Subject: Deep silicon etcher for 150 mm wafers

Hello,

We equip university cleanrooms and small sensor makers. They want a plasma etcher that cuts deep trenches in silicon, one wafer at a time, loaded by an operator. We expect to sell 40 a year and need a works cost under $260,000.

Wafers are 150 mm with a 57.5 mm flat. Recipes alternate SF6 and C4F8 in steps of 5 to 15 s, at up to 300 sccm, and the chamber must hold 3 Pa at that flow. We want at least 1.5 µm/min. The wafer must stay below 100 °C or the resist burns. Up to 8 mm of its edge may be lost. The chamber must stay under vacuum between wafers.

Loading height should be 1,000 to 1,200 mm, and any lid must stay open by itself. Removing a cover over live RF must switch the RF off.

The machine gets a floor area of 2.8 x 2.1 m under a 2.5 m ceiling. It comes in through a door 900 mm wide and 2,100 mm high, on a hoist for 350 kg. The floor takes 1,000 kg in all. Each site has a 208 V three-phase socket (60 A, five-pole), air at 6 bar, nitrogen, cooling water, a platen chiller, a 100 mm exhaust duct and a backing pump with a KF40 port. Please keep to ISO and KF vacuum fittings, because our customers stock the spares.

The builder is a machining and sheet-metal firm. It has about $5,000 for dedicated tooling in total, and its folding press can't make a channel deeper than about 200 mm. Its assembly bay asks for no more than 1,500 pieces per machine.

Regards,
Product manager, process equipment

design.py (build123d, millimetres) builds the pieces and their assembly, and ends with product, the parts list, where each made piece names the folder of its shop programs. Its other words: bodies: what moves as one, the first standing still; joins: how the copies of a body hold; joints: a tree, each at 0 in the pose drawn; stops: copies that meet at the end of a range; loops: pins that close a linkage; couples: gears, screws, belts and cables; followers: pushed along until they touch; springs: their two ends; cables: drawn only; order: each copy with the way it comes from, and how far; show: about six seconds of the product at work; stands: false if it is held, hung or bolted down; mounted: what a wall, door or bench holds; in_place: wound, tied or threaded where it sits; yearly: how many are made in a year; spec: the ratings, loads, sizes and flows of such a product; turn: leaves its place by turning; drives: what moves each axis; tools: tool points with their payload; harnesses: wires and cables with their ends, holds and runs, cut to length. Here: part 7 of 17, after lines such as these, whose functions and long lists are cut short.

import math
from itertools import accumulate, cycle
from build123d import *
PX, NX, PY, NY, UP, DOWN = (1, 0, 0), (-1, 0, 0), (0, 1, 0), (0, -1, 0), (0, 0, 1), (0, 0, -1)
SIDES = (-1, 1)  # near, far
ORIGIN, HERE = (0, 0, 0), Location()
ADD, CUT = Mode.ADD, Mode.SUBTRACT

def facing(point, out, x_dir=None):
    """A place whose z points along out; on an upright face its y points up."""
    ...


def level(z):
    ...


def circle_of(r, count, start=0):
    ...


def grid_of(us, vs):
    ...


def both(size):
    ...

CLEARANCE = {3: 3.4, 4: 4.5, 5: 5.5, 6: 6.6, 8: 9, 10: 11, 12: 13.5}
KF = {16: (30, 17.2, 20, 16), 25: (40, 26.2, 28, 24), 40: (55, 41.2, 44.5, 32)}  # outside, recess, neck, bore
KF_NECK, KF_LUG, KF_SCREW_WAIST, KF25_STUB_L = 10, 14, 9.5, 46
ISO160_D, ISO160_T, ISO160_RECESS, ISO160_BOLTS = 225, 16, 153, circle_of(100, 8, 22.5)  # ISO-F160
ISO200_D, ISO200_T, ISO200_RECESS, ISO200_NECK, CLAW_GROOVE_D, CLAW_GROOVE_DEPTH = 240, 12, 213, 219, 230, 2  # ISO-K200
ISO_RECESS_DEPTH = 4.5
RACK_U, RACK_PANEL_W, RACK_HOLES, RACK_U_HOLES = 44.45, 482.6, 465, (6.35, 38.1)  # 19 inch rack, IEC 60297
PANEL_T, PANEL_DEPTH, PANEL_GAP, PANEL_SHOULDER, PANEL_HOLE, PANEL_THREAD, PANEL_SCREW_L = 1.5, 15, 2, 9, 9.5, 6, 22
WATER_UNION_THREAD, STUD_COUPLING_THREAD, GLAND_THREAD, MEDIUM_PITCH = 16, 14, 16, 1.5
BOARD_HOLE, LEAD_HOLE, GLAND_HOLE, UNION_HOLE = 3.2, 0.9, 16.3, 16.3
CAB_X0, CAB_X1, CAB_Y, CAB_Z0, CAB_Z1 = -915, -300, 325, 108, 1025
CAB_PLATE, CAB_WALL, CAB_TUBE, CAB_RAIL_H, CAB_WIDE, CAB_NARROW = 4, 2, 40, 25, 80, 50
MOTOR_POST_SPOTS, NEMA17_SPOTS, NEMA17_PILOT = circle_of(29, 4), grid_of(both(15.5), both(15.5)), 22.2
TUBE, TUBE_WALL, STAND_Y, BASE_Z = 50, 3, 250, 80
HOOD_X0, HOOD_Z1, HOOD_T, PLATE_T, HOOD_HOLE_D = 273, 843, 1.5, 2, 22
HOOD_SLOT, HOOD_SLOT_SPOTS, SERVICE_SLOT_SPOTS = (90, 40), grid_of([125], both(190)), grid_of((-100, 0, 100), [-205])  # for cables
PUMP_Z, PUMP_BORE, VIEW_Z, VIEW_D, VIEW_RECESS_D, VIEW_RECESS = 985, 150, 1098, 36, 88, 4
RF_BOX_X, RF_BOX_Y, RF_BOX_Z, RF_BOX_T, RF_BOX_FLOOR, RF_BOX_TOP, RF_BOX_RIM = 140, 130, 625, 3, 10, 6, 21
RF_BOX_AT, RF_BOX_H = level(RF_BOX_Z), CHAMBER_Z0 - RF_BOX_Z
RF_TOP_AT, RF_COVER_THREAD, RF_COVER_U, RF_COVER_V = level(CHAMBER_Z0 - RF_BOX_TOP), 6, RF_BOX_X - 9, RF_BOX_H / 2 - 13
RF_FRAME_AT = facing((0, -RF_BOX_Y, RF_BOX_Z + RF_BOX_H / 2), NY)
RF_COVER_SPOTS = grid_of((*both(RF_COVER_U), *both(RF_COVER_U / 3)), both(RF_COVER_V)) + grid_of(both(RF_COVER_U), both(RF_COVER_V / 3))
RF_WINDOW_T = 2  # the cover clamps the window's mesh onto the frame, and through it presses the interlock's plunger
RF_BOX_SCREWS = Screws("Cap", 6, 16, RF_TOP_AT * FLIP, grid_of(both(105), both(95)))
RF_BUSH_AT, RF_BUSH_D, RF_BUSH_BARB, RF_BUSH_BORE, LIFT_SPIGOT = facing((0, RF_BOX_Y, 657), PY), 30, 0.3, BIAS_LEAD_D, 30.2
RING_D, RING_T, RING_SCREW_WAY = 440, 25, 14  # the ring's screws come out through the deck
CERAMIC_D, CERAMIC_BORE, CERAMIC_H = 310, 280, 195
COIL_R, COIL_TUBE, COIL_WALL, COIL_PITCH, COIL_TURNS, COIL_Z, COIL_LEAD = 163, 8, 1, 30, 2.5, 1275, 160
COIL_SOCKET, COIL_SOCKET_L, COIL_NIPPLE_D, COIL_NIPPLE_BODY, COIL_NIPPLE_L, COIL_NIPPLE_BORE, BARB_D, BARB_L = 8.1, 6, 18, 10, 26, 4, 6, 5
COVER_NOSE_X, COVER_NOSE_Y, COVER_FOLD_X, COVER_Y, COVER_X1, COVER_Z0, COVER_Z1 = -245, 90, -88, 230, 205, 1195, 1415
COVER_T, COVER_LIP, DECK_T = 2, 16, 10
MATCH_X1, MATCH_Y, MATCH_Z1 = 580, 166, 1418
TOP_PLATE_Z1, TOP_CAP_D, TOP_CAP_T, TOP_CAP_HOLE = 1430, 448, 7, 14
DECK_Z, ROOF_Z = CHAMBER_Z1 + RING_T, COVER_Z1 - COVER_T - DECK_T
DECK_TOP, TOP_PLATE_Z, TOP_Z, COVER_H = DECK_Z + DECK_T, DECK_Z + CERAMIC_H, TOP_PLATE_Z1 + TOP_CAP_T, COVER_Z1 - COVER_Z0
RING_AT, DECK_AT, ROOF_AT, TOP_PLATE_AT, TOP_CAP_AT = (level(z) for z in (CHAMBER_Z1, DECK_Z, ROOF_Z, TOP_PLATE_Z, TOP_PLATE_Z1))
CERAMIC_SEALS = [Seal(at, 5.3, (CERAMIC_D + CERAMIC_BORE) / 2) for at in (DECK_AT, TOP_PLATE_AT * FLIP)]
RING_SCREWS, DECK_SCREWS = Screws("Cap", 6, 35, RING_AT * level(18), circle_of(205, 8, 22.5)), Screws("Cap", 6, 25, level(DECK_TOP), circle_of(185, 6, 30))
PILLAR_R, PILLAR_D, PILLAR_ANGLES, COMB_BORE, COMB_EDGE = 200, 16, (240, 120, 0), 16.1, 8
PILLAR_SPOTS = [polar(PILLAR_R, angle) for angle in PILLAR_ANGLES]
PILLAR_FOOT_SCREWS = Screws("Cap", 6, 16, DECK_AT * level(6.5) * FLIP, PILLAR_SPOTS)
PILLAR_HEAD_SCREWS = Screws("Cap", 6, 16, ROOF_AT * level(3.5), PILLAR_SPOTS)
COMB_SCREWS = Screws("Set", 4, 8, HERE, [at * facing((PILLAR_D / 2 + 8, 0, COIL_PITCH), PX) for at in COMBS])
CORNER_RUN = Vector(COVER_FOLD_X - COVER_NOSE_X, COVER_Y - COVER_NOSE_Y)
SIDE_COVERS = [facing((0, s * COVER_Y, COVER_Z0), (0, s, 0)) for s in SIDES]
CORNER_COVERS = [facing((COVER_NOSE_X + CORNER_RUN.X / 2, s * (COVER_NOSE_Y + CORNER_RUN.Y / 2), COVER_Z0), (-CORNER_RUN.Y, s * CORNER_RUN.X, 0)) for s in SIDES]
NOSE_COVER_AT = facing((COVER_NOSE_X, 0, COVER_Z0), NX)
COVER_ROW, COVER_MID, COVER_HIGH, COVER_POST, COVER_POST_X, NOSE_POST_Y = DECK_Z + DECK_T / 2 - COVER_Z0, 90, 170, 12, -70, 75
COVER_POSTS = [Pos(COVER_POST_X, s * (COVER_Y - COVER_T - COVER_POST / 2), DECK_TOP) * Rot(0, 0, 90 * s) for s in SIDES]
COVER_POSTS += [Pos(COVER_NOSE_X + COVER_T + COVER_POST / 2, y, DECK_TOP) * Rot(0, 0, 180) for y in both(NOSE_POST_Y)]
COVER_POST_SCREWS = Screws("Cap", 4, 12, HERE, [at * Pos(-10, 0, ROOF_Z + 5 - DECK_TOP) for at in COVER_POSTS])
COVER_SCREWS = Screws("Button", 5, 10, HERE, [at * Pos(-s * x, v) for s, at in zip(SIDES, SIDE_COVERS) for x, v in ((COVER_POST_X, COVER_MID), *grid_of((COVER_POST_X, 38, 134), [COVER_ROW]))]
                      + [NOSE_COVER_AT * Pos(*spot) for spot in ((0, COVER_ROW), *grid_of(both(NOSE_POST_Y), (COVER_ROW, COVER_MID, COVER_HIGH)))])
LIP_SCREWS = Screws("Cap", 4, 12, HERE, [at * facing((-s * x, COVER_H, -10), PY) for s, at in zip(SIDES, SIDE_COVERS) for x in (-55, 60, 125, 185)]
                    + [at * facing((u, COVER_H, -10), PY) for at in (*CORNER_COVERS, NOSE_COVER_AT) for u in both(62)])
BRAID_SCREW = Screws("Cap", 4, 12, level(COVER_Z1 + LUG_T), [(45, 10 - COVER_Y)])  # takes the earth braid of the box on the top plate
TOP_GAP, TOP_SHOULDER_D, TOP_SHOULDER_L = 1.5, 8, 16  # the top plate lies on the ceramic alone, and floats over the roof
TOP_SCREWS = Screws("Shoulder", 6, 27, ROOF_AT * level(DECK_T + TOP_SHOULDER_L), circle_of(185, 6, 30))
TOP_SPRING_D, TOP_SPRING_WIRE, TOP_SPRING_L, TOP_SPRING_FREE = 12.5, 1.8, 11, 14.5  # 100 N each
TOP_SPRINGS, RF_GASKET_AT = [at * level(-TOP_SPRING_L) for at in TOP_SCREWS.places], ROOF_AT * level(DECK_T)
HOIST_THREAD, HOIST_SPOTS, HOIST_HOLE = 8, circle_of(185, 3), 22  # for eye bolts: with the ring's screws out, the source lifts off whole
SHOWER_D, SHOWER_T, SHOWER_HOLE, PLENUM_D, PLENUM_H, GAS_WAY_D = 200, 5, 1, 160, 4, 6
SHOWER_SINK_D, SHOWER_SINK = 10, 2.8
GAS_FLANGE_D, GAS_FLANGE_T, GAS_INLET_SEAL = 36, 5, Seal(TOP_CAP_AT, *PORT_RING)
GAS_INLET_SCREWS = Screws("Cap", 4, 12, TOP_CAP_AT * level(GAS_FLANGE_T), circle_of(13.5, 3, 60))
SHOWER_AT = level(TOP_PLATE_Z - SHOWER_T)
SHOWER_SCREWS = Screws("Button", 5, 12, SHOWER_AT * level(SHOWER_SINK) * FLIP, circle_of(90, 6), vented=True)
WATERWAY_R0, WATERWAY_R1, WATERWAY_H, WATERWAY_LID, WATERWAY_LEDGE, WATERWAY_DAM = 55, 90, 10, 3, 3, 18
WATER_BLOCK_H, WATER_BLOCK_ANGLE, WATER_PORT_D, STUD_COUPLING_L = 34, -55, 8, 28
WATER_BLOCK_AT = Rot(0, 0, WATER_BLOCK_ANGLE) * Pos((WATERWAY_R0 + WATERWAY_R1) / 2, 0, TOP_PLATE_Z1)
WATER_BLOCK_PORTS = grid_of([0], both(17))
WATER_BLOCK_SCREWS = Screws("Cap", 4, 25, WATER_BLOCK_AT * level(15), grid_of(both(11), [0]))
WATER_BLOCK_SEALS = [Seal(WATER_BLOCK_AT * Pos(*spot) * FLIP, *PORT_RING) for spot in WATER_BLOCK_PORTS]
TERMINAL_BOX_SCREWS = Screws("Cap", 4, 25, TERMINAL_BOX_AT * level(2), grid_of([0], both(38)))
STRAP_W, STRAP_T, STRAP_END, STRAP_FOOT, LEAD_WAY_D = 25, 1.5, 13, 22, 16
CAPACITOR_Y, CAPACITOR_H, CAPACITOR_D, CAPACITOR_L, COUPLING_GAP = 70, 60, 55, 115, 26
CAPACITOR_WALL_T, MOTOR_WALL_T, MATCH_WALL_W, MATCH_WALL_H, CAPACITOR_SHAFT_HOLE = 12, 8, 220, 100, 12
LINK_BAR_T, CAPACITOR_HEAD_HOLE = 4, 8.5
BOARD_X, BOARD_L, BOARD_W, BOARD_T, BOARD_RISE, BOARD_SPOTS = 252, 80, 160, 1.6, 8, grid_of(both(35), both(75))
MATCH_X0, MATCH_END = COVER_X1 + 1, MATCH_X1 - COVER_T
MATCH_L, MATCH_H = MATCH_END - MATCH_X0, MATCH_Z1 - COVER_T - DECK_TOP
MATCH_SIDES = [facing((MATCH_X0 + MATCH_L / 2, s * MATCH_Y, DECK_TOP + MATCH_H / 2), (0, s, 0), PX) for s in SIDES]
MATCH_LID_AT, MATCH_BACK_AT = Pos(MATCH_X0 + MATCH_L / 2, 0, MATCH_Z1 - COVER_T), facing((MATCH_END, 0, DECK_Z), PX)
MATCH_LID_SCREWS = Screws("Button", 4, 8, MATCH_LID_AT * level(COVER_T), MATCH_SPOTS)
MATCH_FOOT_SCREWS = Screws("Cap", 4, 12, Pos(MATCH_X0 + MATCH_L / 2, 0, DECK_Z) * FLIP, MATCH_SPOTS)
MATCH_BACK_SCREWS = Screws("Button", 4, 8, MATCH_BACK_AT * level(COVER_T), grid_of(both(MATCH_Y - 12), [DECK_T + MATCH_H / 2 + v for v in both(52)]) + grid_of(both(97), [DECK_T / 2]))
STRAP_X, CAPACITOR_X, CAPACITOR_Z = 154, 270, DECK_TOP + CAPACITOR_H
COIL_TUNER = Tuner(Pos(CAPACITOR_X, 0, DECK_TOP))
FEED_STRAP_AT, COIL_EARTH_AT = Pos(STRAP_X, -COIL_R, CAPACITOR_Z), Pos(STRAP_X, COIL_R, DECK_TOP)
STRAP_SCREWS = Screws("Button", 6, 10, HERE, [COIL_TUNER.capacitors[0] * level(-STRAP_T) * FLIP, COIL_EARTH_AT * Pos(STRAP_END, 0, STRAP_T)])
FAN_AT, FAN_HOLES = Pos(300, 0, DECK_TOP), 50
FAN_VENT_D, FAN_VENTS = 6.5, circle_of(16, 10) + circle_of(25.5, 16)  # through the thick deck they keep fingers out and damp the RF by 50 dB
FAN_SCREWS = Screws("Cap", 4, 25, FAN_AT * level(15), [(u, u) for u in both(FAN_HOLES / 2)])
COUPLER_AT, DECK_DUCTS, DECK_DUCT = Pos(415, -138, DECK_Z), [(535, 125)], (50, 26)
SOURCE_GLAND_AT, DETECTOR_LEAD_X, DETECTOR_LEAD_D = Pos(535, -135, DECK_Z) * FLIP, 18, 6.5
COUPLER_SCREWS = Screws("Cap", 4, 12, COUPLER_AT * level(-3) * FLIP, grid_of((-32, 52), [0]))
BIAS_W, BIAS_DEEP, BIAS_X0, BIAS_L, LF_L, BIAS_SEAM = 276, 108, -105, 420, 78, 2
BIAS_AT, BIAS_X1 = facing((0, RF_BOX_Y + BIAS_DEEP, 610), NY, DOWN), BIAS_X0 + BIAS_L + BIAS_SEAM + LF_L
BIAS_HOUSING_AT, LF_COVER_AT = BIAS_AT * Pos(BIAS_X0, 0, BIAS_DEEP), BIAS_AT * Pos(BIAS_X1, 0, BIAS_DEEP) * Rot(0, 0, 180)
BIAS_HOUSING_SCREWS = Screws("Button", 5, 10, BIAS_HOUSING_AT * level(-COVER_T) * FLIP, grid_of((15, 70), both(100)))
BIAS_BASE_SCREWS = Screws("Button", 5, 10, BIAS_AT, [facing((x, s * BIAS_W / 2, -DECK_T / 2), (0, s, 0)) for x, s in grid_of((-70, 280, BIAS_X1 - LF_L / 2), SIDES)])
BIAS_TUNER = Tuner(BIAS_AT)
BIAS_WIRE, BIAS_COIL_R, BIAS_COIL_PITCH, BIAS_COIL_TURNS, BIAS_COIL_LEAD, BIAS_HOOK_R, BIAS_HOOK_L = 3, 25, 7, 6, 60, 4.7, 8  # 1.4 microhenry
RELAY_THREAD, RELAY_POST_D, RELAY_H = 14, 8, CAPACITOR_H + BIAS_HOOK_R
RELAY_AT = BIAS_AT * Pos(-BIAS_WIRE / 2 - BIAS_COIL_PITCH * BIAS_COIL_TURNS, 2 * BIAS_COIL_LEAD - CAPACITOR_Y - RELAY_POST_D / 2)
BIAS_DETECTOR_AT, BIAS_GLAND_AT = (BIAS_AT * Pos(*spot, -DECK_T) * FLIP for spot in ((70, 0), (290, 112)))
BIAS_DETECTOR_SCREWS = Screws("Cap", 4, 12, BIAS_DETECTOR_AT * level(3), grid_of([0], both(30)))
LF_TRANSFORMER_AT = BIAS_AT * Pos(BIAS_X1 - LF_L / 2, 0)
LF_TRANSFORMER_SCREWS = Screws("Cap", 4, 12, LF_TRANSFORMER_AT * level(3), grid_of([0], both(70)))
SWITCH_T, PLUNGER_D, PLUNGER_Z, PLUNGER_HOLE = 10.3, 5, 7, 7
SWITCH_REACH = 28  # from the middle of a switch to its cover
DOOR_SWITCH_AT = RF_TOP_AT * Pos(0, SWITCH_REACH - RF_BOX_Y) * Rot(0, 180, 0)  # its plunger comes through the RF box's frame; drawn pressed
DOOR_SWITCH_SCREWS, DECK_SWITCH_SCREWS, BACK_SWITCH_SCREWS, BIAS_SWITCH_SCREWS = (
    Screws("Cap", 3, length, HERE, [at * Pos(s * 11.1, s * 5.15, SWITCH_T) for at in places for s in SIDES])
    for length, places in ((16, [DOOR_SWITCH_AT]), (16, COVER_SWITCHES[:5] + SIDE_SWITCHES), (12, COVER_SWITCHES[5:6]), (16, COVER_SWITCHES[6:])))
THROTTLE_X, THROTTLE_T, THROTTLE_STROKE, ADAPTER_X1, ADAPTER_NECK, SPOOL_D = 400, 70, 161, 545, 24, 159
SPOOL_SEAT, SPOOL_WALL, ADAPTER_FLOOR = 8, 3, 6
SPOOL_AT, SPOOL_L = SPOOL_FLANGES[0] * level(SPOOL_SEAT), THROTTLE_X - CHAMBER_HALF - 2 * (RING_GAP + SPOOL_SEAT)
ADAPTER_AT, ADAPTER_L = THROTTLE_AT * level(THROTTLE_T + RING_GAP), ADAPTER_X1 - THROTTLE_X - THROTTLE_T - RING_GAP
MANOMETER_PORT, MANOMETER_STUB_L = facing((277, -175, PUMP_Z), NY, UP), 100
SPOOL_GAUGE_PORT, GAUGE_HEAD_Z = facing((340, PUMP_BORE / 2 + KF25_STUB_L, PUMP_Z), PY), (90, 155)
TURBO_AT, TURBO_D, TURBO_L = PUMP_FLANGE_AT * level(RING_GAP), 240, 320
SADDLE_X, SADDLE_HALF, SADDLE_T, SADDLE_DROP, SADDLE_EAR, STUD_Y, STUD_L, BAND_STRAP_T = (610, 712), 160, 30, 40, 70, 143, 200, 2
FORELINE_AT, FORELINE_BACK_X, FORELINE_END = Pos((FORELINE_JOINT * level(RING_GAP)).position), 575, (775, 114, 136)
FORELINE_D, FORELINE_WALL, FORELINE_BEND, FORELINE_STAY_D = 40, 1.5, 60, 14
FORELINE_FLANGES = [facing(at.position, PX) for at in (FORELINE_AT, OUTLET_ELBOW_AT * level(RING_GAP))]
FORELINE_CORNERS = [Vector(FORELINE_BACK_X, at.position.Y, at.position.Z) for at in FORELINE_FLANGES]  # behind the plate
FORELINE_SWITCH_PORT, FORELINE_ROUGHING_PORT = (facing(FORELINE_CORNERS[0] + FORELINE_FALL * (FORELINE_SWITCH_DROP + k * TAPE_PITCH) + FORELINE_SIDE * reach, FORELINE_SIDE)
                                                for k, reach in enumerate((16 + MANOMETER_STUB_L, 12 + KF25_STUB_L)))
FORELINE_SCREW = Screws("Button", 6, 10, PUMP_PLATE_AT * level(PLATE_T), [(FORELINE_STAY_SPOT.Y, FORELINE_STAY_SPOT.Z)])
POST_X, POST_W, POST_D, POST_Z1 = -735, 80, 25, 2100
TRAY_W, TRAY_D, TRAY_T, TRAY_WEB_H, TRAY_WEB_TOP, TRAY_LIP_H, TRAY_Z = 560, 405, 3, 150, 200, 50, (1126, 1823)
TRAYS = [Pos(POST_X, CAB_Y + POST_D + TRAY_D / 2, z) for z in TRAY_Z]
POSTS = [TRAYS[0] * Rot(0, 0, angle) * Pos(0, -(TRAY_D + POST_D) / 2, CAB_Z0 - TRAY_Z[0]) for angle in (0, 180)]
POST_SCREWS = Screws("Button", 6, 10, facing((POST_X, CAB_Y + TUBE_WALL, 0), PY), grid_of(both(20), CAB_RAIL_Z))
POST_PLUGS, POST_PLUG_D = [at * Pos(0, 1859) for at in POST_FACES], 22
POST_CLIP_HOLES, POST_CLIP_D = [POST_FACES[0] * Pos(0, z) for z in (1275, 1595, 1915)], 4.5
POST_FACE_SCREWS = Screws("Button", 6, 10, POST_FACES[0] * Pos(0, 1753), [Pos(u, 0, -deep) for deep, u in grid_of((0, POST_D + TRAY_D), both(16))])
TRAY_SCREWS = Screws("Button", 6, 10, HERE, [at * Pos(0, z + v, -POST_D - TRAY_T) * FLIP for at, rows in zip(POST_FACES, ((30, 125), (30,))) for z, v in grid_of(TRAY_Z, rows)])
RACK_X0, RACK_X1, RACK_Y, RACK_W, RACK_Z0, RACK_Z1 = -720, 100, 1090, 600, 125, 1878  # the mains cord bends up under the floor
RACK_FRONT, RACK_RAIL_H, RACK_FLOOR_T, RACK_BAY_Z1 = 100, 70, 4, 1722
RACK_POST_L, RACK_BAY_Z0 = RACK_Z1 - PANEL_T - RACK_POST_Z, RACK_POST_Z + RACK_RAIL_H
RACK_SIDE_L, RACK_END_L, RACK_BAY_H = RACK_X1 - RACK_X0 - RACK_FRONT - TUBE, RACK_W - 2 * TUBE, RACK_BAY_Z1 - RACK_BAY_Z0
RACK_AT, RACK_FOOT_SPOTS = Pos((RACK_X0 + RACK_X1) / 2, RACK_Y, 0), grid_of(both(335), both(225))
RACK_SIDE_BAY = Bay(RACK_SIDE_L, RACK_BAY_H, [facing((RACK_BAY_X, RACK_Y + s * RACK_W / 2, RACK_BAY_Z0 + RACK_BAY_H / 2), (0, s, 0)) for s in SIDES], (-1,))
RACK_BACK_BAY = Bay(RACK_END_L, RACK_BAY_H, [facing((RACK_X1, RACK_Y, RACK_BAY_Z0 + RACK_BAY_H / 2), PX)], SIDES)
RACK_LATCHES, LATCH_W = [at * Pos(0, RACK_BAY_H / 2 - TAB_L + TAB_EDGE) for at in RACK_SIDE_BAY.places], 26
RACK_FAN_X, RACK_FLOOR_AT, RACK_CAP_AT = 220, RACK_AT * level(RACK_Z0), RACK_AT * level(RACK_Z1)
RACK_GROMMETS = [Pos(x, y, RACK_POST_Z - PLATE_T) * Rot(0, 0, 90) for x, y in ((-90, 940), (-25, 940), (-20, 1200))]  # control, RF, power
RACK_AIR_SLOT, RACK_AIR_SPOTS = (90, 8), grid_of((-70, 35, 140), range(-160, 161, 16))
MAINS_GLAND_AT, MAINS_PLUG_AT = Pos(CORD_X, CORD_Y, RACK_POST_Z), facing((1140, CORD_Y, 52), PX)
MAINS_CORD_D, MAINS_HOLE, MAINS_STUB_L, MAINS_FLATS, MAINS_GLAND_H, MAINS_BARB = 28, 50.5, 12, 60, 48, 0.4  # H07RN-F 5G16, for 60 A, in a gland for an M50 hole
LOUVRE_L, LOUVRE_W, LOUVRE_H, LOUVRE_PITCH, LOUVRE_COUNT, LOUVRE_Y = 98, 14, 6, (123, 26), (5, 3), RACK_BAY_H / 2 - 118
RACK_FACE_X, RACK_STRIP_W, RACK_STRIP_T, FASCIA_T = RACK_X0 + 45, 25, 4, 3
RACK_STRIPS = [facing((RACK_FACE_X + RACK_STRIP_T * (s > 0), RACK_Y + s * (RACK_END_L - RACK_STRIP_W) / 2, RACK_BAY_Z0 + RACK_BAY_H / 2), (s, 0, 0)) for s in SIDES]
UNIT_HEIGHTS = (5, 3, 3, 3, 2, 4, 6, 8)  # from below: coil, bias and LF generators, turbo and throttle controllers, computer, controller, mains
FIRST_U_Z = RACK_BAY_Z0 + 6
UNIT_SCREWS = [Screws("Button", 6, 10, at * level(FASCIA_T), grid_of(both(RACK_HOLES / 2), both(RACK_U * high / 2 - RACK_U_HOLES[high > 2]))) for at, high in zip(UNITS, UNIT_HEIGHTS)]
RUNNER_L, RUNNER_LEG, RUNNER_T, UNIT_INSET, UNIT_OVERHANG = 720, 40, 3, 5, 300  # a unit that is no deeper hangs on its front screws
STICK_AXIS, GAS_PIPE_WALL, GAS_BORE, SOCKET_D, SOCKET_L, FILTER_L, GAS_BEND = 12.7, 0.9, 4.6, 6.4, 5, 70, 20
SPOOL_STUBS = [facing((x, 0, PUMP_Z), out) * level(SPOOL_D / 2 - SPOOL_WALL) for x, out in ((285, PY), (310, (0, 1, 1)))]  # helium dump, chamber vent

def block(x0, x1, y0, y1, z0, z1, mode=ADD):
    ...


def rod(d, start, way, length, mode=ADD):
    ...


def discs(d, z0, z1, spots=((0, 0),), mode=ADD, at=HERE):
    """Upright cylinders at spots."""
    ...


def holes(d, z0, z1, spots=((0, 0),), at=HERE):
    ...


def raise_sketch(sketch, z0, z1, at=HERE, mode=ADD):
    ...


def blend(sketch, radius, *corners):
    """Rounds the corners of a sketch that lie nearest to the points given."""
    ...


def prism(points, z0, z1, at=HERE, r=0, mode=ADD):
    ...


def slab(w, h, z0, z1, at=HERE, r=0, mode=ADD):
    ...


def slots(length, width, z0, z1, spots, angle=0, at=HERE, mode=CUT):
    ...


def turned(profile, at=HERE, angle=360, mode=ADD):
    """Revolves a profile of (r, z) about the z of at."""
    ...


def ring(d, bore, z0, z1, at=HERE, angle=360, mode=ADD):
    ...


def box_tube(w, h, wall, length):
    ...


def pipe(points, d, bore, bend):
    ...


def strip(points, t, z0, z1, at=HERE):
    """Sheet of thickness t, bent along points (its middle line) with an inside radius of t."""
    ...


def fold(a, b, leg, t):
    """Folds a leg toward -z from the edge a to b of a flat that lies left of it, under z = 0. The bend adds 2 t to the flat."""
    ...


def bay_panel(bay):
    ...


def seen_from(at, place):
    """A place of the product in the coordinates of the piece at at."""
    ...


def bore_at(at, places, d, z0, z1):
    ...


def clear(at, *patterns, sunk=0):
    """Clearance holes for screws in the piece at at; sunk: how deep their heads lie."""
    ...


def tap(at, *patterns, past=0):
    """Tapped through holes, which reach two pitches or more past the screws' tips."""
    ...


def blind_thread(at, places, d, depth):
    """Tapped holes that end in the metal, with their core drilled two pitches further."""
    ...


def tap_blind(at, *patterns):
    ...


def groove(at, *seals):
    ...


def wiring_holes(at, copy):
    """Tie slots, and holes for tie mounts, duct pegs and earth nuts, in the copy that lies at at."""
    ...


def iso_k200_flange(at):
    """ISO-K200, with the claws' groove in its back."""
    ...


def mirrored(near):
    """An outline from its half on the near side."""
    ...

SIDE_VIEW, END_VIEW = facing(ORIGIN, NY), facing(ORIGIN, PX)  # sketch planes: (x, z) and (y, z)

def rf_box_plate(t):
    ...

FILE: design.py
def make_rf_box_top():
    with BuildPart() as top:
        rf_box_plate(RF_BOX_TOP)
        holes(170, 0, RF_BOX_TOP)
        clear(RF_TOP_AT, RF_BOX_SCREWS)
        tap(RF_TOP_AT, DOOR_SWITCH_SCREWS)
    return top.part


def make_rf_box_frame():
    with BuildPart() as frame:
        slab(2 * RF_BOX_X, RF_BOX_H, -RF_BOX_T, 0)
        slab(2 * (RF_BOX_X - RF_BOX_RIM), RF_BOX_H - 2 * RF_BOX_RIM, -RF_BOX_T, 0, r=2, mode=CUT)
        holes(RF_COVER_THREAD, -RF_BOX_T, 0, RF_COVER_SPOTS)
        bore_at(RF_FRAME_AT, [DOOR_SWITCH_AT * facing((0, 0, PLUNGER_Z), NY)], PLUNGER_HOLE, 0, SWITCH_REACH)
    return frame.part


def rf_cover_sheet(t):
    slab(2 * RF_BOX_X, RF_BOX_H - 2, 0, t, r=2)
    holes(CLEARANCE[RF_COVER_THREAD], 0, t, RF_COVER_SPOTS)


def make_rf_box_cover():
    with BuildPart() as cover:
        rf_cover_sheet(PLATE_T)
        slab(2 * (RF_BOX_X - RF_BOX_RIM), RF_BOX_H - 2 * RF_BOX_RIM, 0, PLATE_T, r=2, mode=CUT)
    return cover.part


def make_rf_window():
    with BuildPart() as window:
        rf_cover_sheet(RF_WINDOW_T)
    return window.part


# ======== Plasma source


def source_outline(inset):
    """The near half of the covers' outline, inset from their outer faces."""
    return [(COVER_NOSE_X + inset, 0.6 * inset - COVER_NOSE_Y), (COVER_FOLD_X + 0.6 * inset, inset - COVER_Y), (COVER_X1 - inset, inset - COVER_Y)]


def make_source_ring():
    with BuildPart() as source_ring:
        ring(RING_D, CERAMIC_BORE, 0, RING_T)
        groove(RING_AT, CERAMIC_SEALS[0])
        clear(RING_AT, RING_SCREWS, sunk=RING_T)
        tap_blind(RING_AT, DECK_SCREWS)
    return source_ring.part


def make_ceramic_cylinder():
    with BuildPart() as cylinder:
        ring(CERAMIC_D, CERAMIC_BORE, 0, CERAMIC_H)
        chamfer(cylinder.edges().filter_by(GeomType.CIRCLE), 0.5)
    return cylinder.part


def tuner_seat(at, tuner):
    bore_at(at, tuner.board_screws.places, tuner.board_screws.d, -DECK_T - BOARD_RISE - BOARD_T, 0)  # tapped for the standoffs
    clear(at, tuner.wall_screws)
    tap(at, tuner.earth_screws, past=DECK_T)


def make_source_deck():
    with BuildPart() as deck:
        prism(mirrored(source_outline(COVER_T) + [(COVER_X1 - COVER_T, COVER_T - MATCH_Y), (MATCH_END, COVER_T - MATCH_Y)]), 0, DECK_T, r=3)
        holes(CERAMIC_D + 1, 0, DECK_T)  # centres the ceramic
        bore_at(DECK_AT, RING_SCREWS.places, RING_SCREW_WAY, 0, RING_T)
        bore_at(DECK_AT, [FAN_AT * Pos(*spot) for spot in FAN_VENTS], FAN_VENT_D, -DECK_T, 0)
        bore_at(DECK_AT, [COUPLER_AT], LEAD_WAY_D, 0, DECK_T)
        slots(*DECK_DUCT, 0, DECK_T, DECK_DUCTS)  # water
        bore_at(DECK_AT, [SOURCE_GLAND_AT], GLAND_THREAD, -DECK_T, 0)
        bore_at(DECK_AT, [COUPLER_AT * Pos(DETECTOR_LEAD_X, 0)], DETECTOR_LEAD_D, 0, DECK_T)
        tuner_seat(DECK_AT, COIL_TUNER)
        clear(DECK_AT, DECK_SCREWS, MATCH_FOOT_SCREWS)
        clear(DECK_AT, PILLAR_FOOT_SCREWS, sunk=DECK_T)
        tap(DECK_AT, STRAP_SCREWS, FAN_SCREWS, COUPLER_SCREWS, DECK_SWITCH_SCREWS, past=DECK_T)
        tap_blind(DECK_AT, COVER_SCREWS, MATCH_BACK_SCREWS)
        wiring_holes(DECK_AT, "Source deck-1")
    return deck.part


def make_source_roof():
    with BuildPart() as roof:
        prism(mirrored(source_outline(2 * COVER_T) + [(COVER_X1 - 2 * COVER_T, -PILLAR_D), (PILLAR_R + PILLAR_D, -PILLAR_D)]), 0, DECK_T, r=3)
        holes(CERAMIC_D + 17, 0, DECK_T)
        clear(ROOF_AT, PILLAR_HEAD_SCREWS, COVER_POST_SCREWS, sunk=DECK_T)
        tap(ROOF_AT, LIP_SCREWS, BRAID_SCREW, TOP_SCREWS, past=DECK_T)
    return roof.part


def make_source_pillar():
    with BuildPart() as pillar:
        discs(PILLAR_D, 0, ROOF_Z - DECK_TOP)
        tap_blind(Pos(*PILLAR_SPOTS[0], DECK_TOP), PILLAR_FOOT_SCREWS, PILLAR_HEAD_SCREWS)
    return pillar.part


def make_cover_post():
    with BuildPart() as post:
        block(COVER_POST / 2 - 25, COVER_POST / 2, *both(COVER_POST / 2), 0, ROOF_Z - DECK_TOP)
        blind_thread(COVER_POSTS[2], COVER_SCREWS.places[-2:], COVER_SCREWS.d, 12)
        tap_blind(COVER_POSTS[0], COVER_POST_SCREWS)
    return post.part


def make_coil():
    rise, start = COIL_PITCH * COIL_TURNS, Vector(COIL_LEAD, -COIL_R, 0)
    half_turn = Edge.make_helix(COIL_PITCH, COIL_PITCH / 2, COIL_R, lefthand=True)
    climb = Vector(2 * math.pi * COIL_R, 0, COIL_PITCH).normalized()
    with BuildPart() as coil:
        with BuildLine() as path:
            Line(start, (COIL_TUBE, -COIL_R, 0))
            Spline((COIL_TUBE, -COIL_R, 0), (0, -COIL_R, 0), tangents=(NX, (-climb.X, 0, climb.Z)))
            for k in range(round(2 * COIL_TURNS)):
                add(level(k * COIL_PITCH / 2) * Rot(0, 0, -90 - 180 * k) * half_turn)
            Spline((0, COIL_R, rise), (COIL_TUBE, COIL_R, rise), tangents=(climb, PX))
            Line((COIL_TUBE, COIL_R, rise), (COIL_LEAD, COIL_R, rise))
        with BuildSketch(Plane(start, z_dir=NX)):
            Circle(COIL_TUBE / 2)
            Circle(COIL_TUBE / 2 - COIL_WALL, mode=CUT)
        sweep(path=path.wire(), is_frenet=False)
    return coil.part


def make_coil_nipple():
    r, crest = BARB_D / 2, COIL_NIPPLE_L - BARB_L
    with BuildPart() as nipple:
        turned([(0, 0), (COIL_NIPPLE_D / 2, 0), (COIL_NIPPLE_D / 2, COIL_NIPPLE_BODY), (r, COIL_NIPPLE_BODY), (r, crest), (r + 0.5, crest), (r - 0.3, COIL_NIPPLE_L), (0, COIL_NIPPLE_L)])
        holes(COIL_NIPPLE_BORE, 0, COIL_NIPPLE_L)
        holes(COIL_SOCKET, 0, COIL_SOCKET_L)
    return nipple.part


def make_coil_comb():
    reach, z0, z1 = COIL_R - PILLAR_R, -12, 2 * COIL_PITCH + 12
    with BuildPart() as comb:
        with BuildSketch() as section:
            Polygon(*mirrored([(reach - 5, -COMB_EDGE / 2), (reach + 10, -COMB_EDGE / 2), (-12, -12), (16, -12)]), align=None)
            blend(section, 9, *mirrored([(reach + 10, -COMB_EDGE / 2)]))
        raise_sketch(section.sketch, z0, z1)
        slots(20, COIL_TUBE + 0.4, *both(COMB_EDGE), [(reach - 10 + COIL_TUBE / 2 + 0.1, k * COIL_PITCH) for k in range(3)], at=SIDE_VIEW)
        holes(COMB_BORE, z0, z1)
        rod(COMB_SCREWS.d, (0, 0, COIL_PITCH), PX, 16, CUT)
    return comb.part


def waterway(grow):
    """Once round, from one side of the dam to the other."""
    with BuildSketch() as outline:
        Circle(WATERWAY_R1 + grow)
        Circle(WATERWAY_R0 - grow, mode=CUT)
        Rectangle(RING_D, WATERWAY_DAM - 2 * grow, align=(Align.MIN, Align.CENTER), mode=CUT)
        fillet(outline.vertices(), 6.5 + grow)
    return Rot(0, 0, WATER_BLOCK_ANGLE) * outline.sketch


def make_top_plate():
    high, step = TOP_PLATE_Z1 - TOP_PLATE_Z, ROOF_Z + DECK_T + TOP_GAP - TOP_PLATE_Z
    with BuildPart() as plate:
        discs(CERAMIC_D + 16, 0, step)
        discs(400, step, high)
        discs(RING_D, MATCH_Z1 + TOP_GAP - TOP_PLATE_Z, high)
        holes(PLENUM_D, 0, PLENUM_H)
        holes(GAS_WAY_D, 0, high)
        raise_sketch(waterway(WATERWAY_LEDGE), high - WATERWAY_LID, high, mode=CUT)  # the dam stands to the top, and the water block's screws end in it
        raise_sketch(waterway(0), high - WATERWAY_LID - WATERWAY_H, high, mode=CUT)
        groove(TOP_PLATE_AT, CERAMIC_SEALS[1], GAS_INLET_SEAL)
        bore_at(TOP_PLATE_AT, TOP_SPRINGS, CLEARANCE[TOP_SHOULDER_D], -high, 0)
        bore_at(TOP_PLATE_AT, TOP_SPRINGS, TOP_CAP_HOLE, 0, high)
        holes(HOIST_THREAD, 0, high, HOIST_SPOTS)
        tap_blind(TOP_PLATE_AT, SHOWER_SCREWS, WATER_BLOCK_SCREWS, TERMINAL_BOX_SCREWS, GAS_INLET_SCREWS)
    return plate.part


def make_top_spring():
    with BuildPart() as spring:
        ring(TOP_SPRING_D, TOP_SPRING_D - 2 * TOP_SPRING_WIRE, 0, TOP_SPRING_L)
    return spring.part


def make_waterway_lid():
    with BuildPart() as lid:  # welded all round, and dressed flush
        raise_sketch(waterway(WATERWAY_LEDGE - 0.1), -WATERWAY_LID, 0)
        holes(WATER_PORT_D, -WATERWAY_LID, 0, WATER_BLOCK_PORTS, seen_from(TOP_CAP_AT, WATER_BLOCK_AT))
    return lid.part


def make_showerhead():
    with BuildPart() as shower:
        discs(SHOWER_D, 0, SHOWER_T)
        holes(SHOWER_HOLE, 0, SHOWER_T, [spot for k in (1, 2, 3) for spot in circle_of(24 * k, 8 * k)])
        clear(SHOWER_AT, SHOWER_SCREWS)
        bore_at(SHOWER_AT, SHOWER_SCREWS.places, SHOWER_SINK_D, 0, SHOWER_SINK)
    return shower.part


def make_top_cap():
    with BuildPart() as cap:
        ring(TOP_CAP_D, GAS_FLANGE_D + 4, 0, TOP_CAP_T)
        fillet(cap.edges().filter_by(GeomType.CIRCLE).group_by(Axis.Z)[-1].sort_by(SortBy.RADIUS)[-1], 3)
        slab(38, 58, 0, TOP_CAP_T, seen_from(TOP_CAP_AT, WATER_BLOCK_AT), 4, CUT)
        bore_at(TOP_CAP_AT, TOP_SCREWS.places, TOP_CAP_HOLE, 0, 2 * TOP_CAP_T)
        holes(HOIST_HOLE, 0, TOP_CAP_T, HOIST_SPOTS)
        clear(TOP_CAP_AT, TERMINAL_BOX_SCREWS)
    return cap.part


def make_water_block():
    high = TOP_CAP_T + WATER_BLOCK_H
    with BuildPart() as water_block:
        slab(36, 56, 0, high, r=3)
        holes(WATER_PORT_D, 0, high, WATER_BLOCK_PORTS)
        blind_thread(HERE, [Pos(*spot, high) for spot in WATER_BLOCK_PORTS], STUD_COUPLING_THREAD, STUD_COUPLING_L + 1)
        groove(WATER_BLOCK_AT, *WATER_BLOCK_SEALS)
        clear(WATER_BLOCK_AT, WATER_BLOCK_SCREWS, sunk=high)
    return water_block.part


def cover_sheet(u0, u1, mitred):
    """An upright source cover from u0 to u1 with its lip over the roof; the lip is mitred at the ends named."""
    top = COVER_H - 2 * COVER_T
    block(u0, u1, 0, top, -COVER_T, 0)
    fold((u1, top), (u0, top), COVER_LIP, COVER_T)
    for u, way in mitred:
        prism([(u - way, 0), (u + 2 * way, 0), (u + 2 * way, 2 * COVER_T), (u + way * COVER_LIP / 2, COVER_LIP), (u - way, COVER_LIP)], top, COVER_H, facing(ORIGIN, PY, PX), mode=CUT)


def make_near_cover():
    u0, u1, rise = COVER_FOLD_X + 1, COVER_X1 - 2 * COVER_T, 14
    with BuildPart() as cover:
        cover_sheet(u0, u1, [(u0, 1)])
        fold((u1, rise), (u1, COVER_H - 2 * COVER_T), COVER_Y - MATCH_Y - 1, COVER_T)  # returns to the matching box
        prism([(u1 - 62, 0), (u1, 0), (u1, rise)], -COVER_T, 0, mode=CUT)
        clear(SIDE_COVERS[0], COVER_SCREWS, LIP_SCREWS, BRAID_SCREW)
    return cover.part


def make_far_cover():
    near = make_near_cover()
    with BuildPart() as cover:
        mirror(near, Plane.YZ)
    return cover.part


def make_corner_cover():
    half = CORNER_RUN.length / 2 - 1
    with BuildPart() as cover:
        cover_sheet(-half, half, [(-half, 1), (half, -1)])
        clear(CORNER_COVERS[0], LIP_SCREWS)
    return cover.part


def make_nose_cover():
    half = COVER_NOSE_Y - 1
    with BuildPart() as cover:
        cover_sheet(-half, half, [(-half, 1), (half, -1)])
        clear(NOSE_COVER_AT, COVER_SCREWS, LIP_SCREWS)
    return cover.part


# ======== Matching networks


def make_match_side():
    front, back, half = -MATCH_L / 2, MATCH_L / 2 - 2 * COVER_T, MATCH_H / 2 - 2 * COVER_T
    corners = [(front, -half), (back, -half), (back, half), (front, half)]
    with BuildPart() as side:
        prism(corners, -COVER_T, 0)
        for a, b in zip(corners, corners[1:]):  # the front edge stays flat for the coil's water hoses
            fold(a, b, 20, COVER_T)
        tap(MATCH_SIDES[0], MATCH_LID_SCREWS, MATCH_FOOT_SCREWS, MATCH_BACK_SCREWS)
    return side.part

def make_match_lid():
    with BuildPart() as lid:
        slab(MATCH_L, 2 * MATCH_Y, 0, COVER_T, r=2)
        slots(80, 4, 0, COVER_T, grid_of(range(-130, -30, 10), both(50)), 90)  # the fan's outlet
        clear(MATCH_LID_AT, MATCH_LID_SCREWS)
    return lid.part


def make_match_back():
    with BuildPart() as back:
        slab(2 * MATCH_Y, MATCH_Z1 - DECK_Z, 0, COVER_T, Pos(0, (MATCH_Z1 - DECK_Z) / 2), 2)
        clear(MATCH_BACK_AT, MATCH_BACK_SCREWS)
        tap(MATCH_BACK_AT, BACK_SWITCH_SCREWS)
    return back.part


def match_wall(at, t, bore, screws):
    block(*both(MATCH_WALL_W / 2), -CAPACITOR_H, MATCH_WALL_H - CAPACITOR_H, 0, t)
    holes(bore, 0, t, grid_of(both(CAPACITOR_Y), [0]))
    clear(at, *screws)
    tap_blind(at, COIL_TUNER.wall_screws)


def make_capacitor_wall():
    with BuildPart() as wall:
        match_wall(COIL_TUNER.capacitor_wall, CAPACITOR_WALL_T, CAPACITOR_SHAFT_HOLE, [])
        clear(COIL_TUNER.capacitor_wall, COIL_TUNER.bar_screws, sunk=CAPACITOR_WALL_T)
        for screws in COIL_TUNER.capacitor_screws:
            bore_at(COIL_TUNER.capacitor_wall, screws.places, CAPACITOR_HEAD_HOLE, 0, CAPACITOR_WALL_T)
    return wall.part


def make_motor_wall():
    with BuildPart() as wall:
        match_wall(COIL_TUNER.motor_wall, MOTOR_WALL_T, NEMA17_PILOT, COIL_TUNER.motor_screws)
    return wall.part


def make_link_bar():
    with BuildPart() as bar:
        slots(2 * CAPACITOR_Y + CAPACITOR_D, CAPACITOR_D, 0, LINK_BAR_T, [(0, 0)], mode=ADD)
        holes(CAPACITOR_SHAFT_HOLE, 0, LINK_BAR_T, grid_of(both(CAPACITOR_Y), [0]))
        clear(COIL_TUNER.link_bar, *COIL_TUNER.capacitor_screws)
        tap(COIL_TUNER.link_bar, COIL_TUNER.bar_screws)
    return bar.part


def make_feed_strap():
    x, y = CAPACITOR_X - STRAP_T / 2 - STRAP_X, COIL_R - CAPACITOR_Y
    with BuildPart() as strap:
        strip([(0, -STRAP_END), (0, y / 2), (x, y / 2), (x, y + STRAP_END)], STRAP_T, *both(STRAP_W / 2))
        rod(COIL_SOCKET, (-2, 0, COIL_Z - CAPACITOR_Z), PX, 4, CUT)
        clear(FEED_STRAP_AT, STRAP_SCREWS)
    return strap.part


def earth_strap(at, high, foot, screws):
    strip([(0, high + STRAP_END), (0, STRAP_T / 2), (foot, STRAP_T / 2)], STRAP_T, *both(STRAP_W / 2), SIDE_VIEW)
    clear(at, screws)


def make_coil_earth_strap():
    high = COIL_Z + COIL_PITCH * COIL_TURNS - DECK_TOP
    with BuildPart() as strap:
        earth_strap(COIL_EARTH_AT, high, STRAP_FOOT, STRAP_SCREWS)
        rod(COIL_SOCKET, (-2, 0, high), PX, 4, CUT)
    return strap.part


def make_load_earth_strap():
    with BuildPart() as strap:
        earth_strap(COIL_TUNER.earth_strap, CAPACITOR_H, -STRAP_FOOT, COIL_TUNER.earth_screws)
    return strap.part


def make_match_board():
    with BuildPart() as board:  # error amplifiers and the two motor drivers
        slab(BOARD_L, BOARD_W, 0, BOARD_T, r=2)
        holes(BOARD_HOLE, 0, BOARD_T, BOARD_SPOTS)
    return board.part


def make_bias_base():
    with BuildPart() as base:
        slab(BIAS_X1 - BIAS_X0 - 2 * COVER_T, BIAS_W - 2 * COVER_T, -DECK_T, 0, Pos((BIAS_X0 + BIAS_X1) / 2, 0), 3)
        tuner_seat(BIAS_AT, BIAS_TUNER)
        for at, d in ((BIAS_DETECTOR_AT, LEAD_WAY_D), (LF_TRANSFORMER_AT, LEAD_WAY_D + 2), (RELAY_AT, RELAY_THREAD), (BIAS_GLAND_AT, GLAND_THREAD),
                      (BIAS_DETECTOR_AT * Pos(DETECTOR_LEAD_X, 0), DETECTOR_LEAD_D)):
            bore_at(BIAS_AT, [at], d, *both(DECK_T))
        tap(BIAS_AT, BIAS_DETECTOR_SCREWS, LF_TRANSFORMER_SCREWS, BIAS_SWITCH_SCREWS, past=DECK_T)
        tap_blind(BIAS_AT, BIAS_BASE_SCREWS)
        wiring_holes(BIAS_AT, "Bias base-1")
    return base.part


def bias_shell(at, long):
    """A cover that is folded on three sides round the base, and open toward +x."""
    half, shut = BIAS_W / 2 - 2 * COVER_T, 2 * COVER_T
    corners = [(long, half), (shut, half), (shut, -half), (long, -half)]
    prism(corners, -COVER_T, 0)
    for a, b in zip(corners, corners[1:]):
        fold(a, b, BIAS_DEEP + DECK_T + COVER_T, COVER_T)
    clear(at, BIAS_BASE_SCREWS)


def make_bias_housing():
    with BuildPart() as housing:
        bias_shell(BIAS_HOUSING_AT, BIAS_L)
        bore_at(BIAS_HOUSING_AT, [RF_BUSH_AT], RF_BUSH_D + 2, 0, COVER_T)
        slots(50, 4, *both(BIAS_W), grid_of(range(60, 140, 10), [-BIAS_DEEP / 2]), 90, SIDE_VIEW)  # vents beside the coil
        clear(BIAS_HOUSING_AT, BIAS_HOUSING_SCREWS)
    return housing.part


def make_lf_cover():
    with BuildPart() as cover:
        bias_shell(LF_COVER_AT, LF_L)
    return cover.part


def make_bias_coil():
    r, rise = BIAS_COIL_R, BIAS_COIL_PITCH * BIAS_COIL_TURNS
    half_turn, climb = Edge.make_helix(BIAS_COIL_PITCH, BIAS_COIL_PITCH / 2, r), Vector(-2 * math.pi * r, 0, BIAS_COIL_PITCH).normalized()
    with BuildPart() as coil:
        with BuildLine() as path:  # a hook for the capacitor's screw, and level leads into the winding
            hook = CenterArc((BIAS_COIL_LEAD, r - BIAS_HOOK_R), BIAS_HOOK_R, -90, 180)
            tail = Line(hook @ 0 - (BIAS_HOOK_L, 0), hook @ 0)
            Line(hook @ 1, (BIAS_WIRE, r, 0))
            Spline((BIAS_WIRE, r, 0), (0, r, 0), tangents=(NX, climb))
            for k in range(2 * BIAS_COIL_TURNS):
                add(level(k * BIAS_COIL_PITCH / 2) * Rot(0, 0, 90 + 180 * k) * half_turn)
            Spline((0, r, rise), (-BIAS_WIRE, r, rise), tangents=(climb, NX))
            Line((-BIAS_WIRE, r, rise), (-BIAS_COIL_LEAD, r, rise))
        with BuildSketch(Plane(tail @ 0, z_dir=PX)):
            Circle(BIAS_WIRE / 2)
        sweep(path=path.wire(), is_frenet=False)
    return coil.part


# ======== Pump line


def make_spool_flange():
    with BuildPart() as flange:  # ISO-F160
        ring(ISO160_D, PUMP_BORE, 0, ISO160_T)
        holes(ISO160_RECESS, 0, ISO_RECESS_DEPTH)
        holes(SPOOL_D + 0.2, SPOOL_SEAT, ISO160_T)
        holes(CLEARANCE[10], 0, ISO160_T, ISO160_BOLTS)
    return flange.part


def make_spool_tube():
    with BuildPart() as tube:
        ring(SPOOL_D, SPOOL_D - 2 * SPOOL_WALL, 0, SPOOL_L)
        bore_at(SPOOL_AT, [MANOMETER_PORT], KF[16][2], -MANOMETER_STUB_L - 10, 0)
        bore_at(SPOOL_AT, [SPOOL_GAUGE_PORT], KF[25][2], -KF25_STUB_L - 10, 0)
        bore_at(SPOOL_AT, SPOOL_STUBS, SOCKET_D, -1, SPOOL_WALL)
    return tube.part


def make_pump_adapter():
    step, neck, bore = ISO160_T + ADAPTER_NECK, ADAPTER_L - ISO200_T, SPOOL_D / 2 - SPOOL_WALL
    with BuildPart() as adapter:
        turned([(bore, SPOOL_SEAT), (SPOOL_D / 2, SPOOL_SEAT), (SPOOL_D / 2, step), (ISO200_NECK / 2, step), (ISO200_NECK / 2, neck),
                (ISO200_RECESS / 2, neck), (ISO200_RECESS / 2, step + ADAPTER_FLOOR), (bore, step + ADAPTER_FLOOR)])
        iso_k200_flange(level(ADAPTER_L))
    return adapter.part


def foreline_course():
    top, foot = ((at * level(-KF_NECK)).position for at in FORELINE_FLANGES)
    return [tuple(spot - FORELINE_AT.position) for spot in (top, *FORELINE_CORNERS, foot)]


def make_foreline():
    with BuildPart() as foreline:
        pipe(foreline_course(), FORELINE_D, FORELINE_D - 2 * FORELINE_WALL, FORELINE_BEND)
        bore_at(FORELINE_AT, [FORELINE_SWITCH_PORT], KF[16][2], -MANOMETER_STUB_L - 5, 0)
        bore_at(FORELINE_AT, [FORELINE_ROUGHING_PORT], KF[25][2], -KF25_STUB_L - 5, 0)
    return foreline.part


def make_foreline_stay():
    with BuildPart() as stay:
        discs(FORELINE_STAY_D, FORELINE_BACK_X + FORELINE_D / 2 - FORELINE_SCREW.places[0].position.X, -PLATE_T)
        tap_blind(FORELINE_SCREW.places[0], FORELINE_SCREW)
    return stay.part


def make_pump_saddle():
    ear = -SADDLE_DROP - SADDLE_EAR
    right = [(60, -TURBO_D / 2 - 25), (SADDLE_HALF - 40, ear), (SADDLE_HALF, ear), (SADDLE_HALF, -SADDLE_DROP)]
    with BuildPart() as saddle:
        with BuildSketch() as outline:
            Polygon(*right, *((-u, v) for u, v in reversed(right)), align=None)
            for (u, v), radius in zip(right, (12, 12, 3, 3)):
                blend(outline, radius, (-u, v), (u, v))
        extrude(amount=SADDLE_T)
        holes(TURBO_D, 0, SADDLE_T)
        for u in both(STUD_Y):
            rod(CLEARANCE[12], (u, ear, SADDLE_T / 2), PY, SADDLE_EAR, CUT)
    return saddle.part


def make_pump_strap():
    r, foot = (TURBO_D + BAND_STRAP_T) / 2, BAND_STRAP_T / 2 - SADDLE_DROP
    with BuildPart() as strap:
        ring(TURBO_D + 2 * BAND_STRAP_T, TURBO_D, 0, SADDLE_T, angle=180)
        for s in SIDES:
            strip([(s * r, 0), (s * r, foot), (s * SADDLE_HALF, foot)], BAND_STRAP_T, 0, SADDLE_T)
            rod(CLEARANCE[12], (s * STUD_Y, -SADDLE_DROP, SADDLE_T / 2), PY, BAND_STRAP_T, CUT)
    return strap.part


# ======== Operator stand


def make_operator_post():
    with BuildPart() as post:
        box_tube(POST_W, POST_D, TUBE_WALL, POST_Z1 - CAB_Z0)
        bore_at(POSTS[0], POST_PLUGS[:1], POST_PLUG_D, -TUBE_WALL, 0)
        bore_at(POSTS[0], POST_CLIP_HOLES, POST_CLIP_D, -POST_D, 0)
        clear(POSTS[0], POST_SCREWS, sunk=POST_D)
        tap(POSTS[0], POST_FACE_SCREWS, past=POST_D)
        tap(POSTS[0], TRAY_SCREWS)
    return post.part


def make_post_shelf():
    web, middle = (TRAY_D - TRAY_T) / 2, TRAY_T / 2
    with BuildPart() as shelf:
        strip([(-web, TRAY_WEB_H), (-web, middle), (web, middle), (web, TRAY_LIP_H)], TRAY_T, *both(TRAY_W / 2), END_VIEW)
        for s in SIDES:
            prism([(s * TRAY_WEB_TOP / 2, TRAY_WEB_H), (s * TRAY_W / 2, TRAY_WEB_H), (s * TRAY_W / 2, 3 * TRAY_T)], 0, TRAY_D, SIDE_VIEW, mode=CUT)
        clear(TRAYS[0], TRAY_SCREWS)
    return shelf.part


# ======== Electronics rack


def make_rack_floor():
    with BuildPart() as floor:
        slab(RACK_X1 - RACK_X0, RACK_W, 0, RACK_FLOOR_T, r=2)
        slots(*RACK_AIR_SLOT, 0, RACK_FLOOR_T, RACK_AIR_SPOTS)
        for at in RACK_GROMMETS:
            slots(*HOOD_SLOT, *both(RACK_FLOOR_T), [(0, 0)], at=seen_from(RACK_FLOOR_AT, at))
        holes(CLEARANCE[12], 0, RACK_FLOOR_T, RACK_FOOT_SPOTS)
        bore_at(RACK_FLOOR_AT, [MAINS_GLAND_AT], MAINS_HOLE, -RACK_FLOOR_T, 0)
    return floor.part


def make_rack_front_post():
    with BuildPart() as post:
        box_tube(RACK_FRONT, TUBE, CAB_WALL, RACK_POST_L)
    return post.part


def make_rack_back_post():
    with BuildPart() as post:
        box_tube(TUBE, TUBE, CAB_WALL, RACK_POST_L)
    return post.part


def make_rack_side_rail():
    with BuildPart() as rail:
        box_tube(TUBE, RACK_RAIL_H, CAB_WALL, RACK_SIDE_L)
    return rail.part


def make_rack_end_rail():
    with BuildPart() as rail:
        box_tube(TUBE, RACK_RAIL_H, CAB_WALL, RACK_END_L)
    return rail.part


def make_rack_strip():
    with BuildPart() as rack_strip:
        slab(RACK_STRIP_W, RACK_BAY_H, -RACK_STRIP_T, 0)
        heights = [FIRST_U_Z + RACK_U * k + rise for k, rise in grid_of(range(sum(UNIT_HEIGHTS)), RACK_U_HOLES)]
        bore_at(RACK_STRIPS[0], [facing((RACK_FACE_X, RACK_Y - RACK_HOLES / 2, z), NX) for z in heights], UNIT_SCREWS[0].d, -RACK_STRIP_T, 0)  # M6, 19 inch rack
    return rack_strip.part


def make_rack_runner():
    with BuildPart() as runner:
        prism([(0, 0), (RUNNER_LEG, 0), (RUNNER_LEG, RUNNER_T), (RUNNER_T, RUNNER_T), (RUNNER_T, RUNNER_LEG), (0, RUNNER_LEG)], *both(RUNNER_L / 2), END_VIEW)
    return runner.part


def louvre():
    long, wide = LOUVRE_L / 2, LOUVRE_W / 2
    with BuildPart() as hood:
        prism([(-wide, 0), (wide, 0), (-wide, LOUVRE_H)], -long, long, END_VIEW)
        prism([(-long, 0), (long, 0), (long - LOUVRE_H, LOUVRE_H), (LOUVRE_H - long, LOUVRE_H)], -wide, wide, SIDE_VIEW, mode=Mode.INTERSECT)
    return hood.part


def make_rack_side_panel():
    hood = louvre()
    with BuildPart() as panel:
        bay_panel(RACK_SIDE_BAY)
        for z, mode in ((0, ADD), (-PANEL_T, CUT)):
            with Locations((0, LOUVRE_Y, z)), GridLocations(*LOUVRE_PITCH, *LOUVRE_COUNT):
                add(hood, mode=mode)
        bore_at(RACK_SIDE_BAY.places[0], RACK_LATCHES, PANEL_HOLE, -PANEL_T, 0)
    return panel.part


def make_rack_back_panel():
    with BuildPart() as panel:
        bay_panel(RACK_BACK_BAY)
    return panel.part
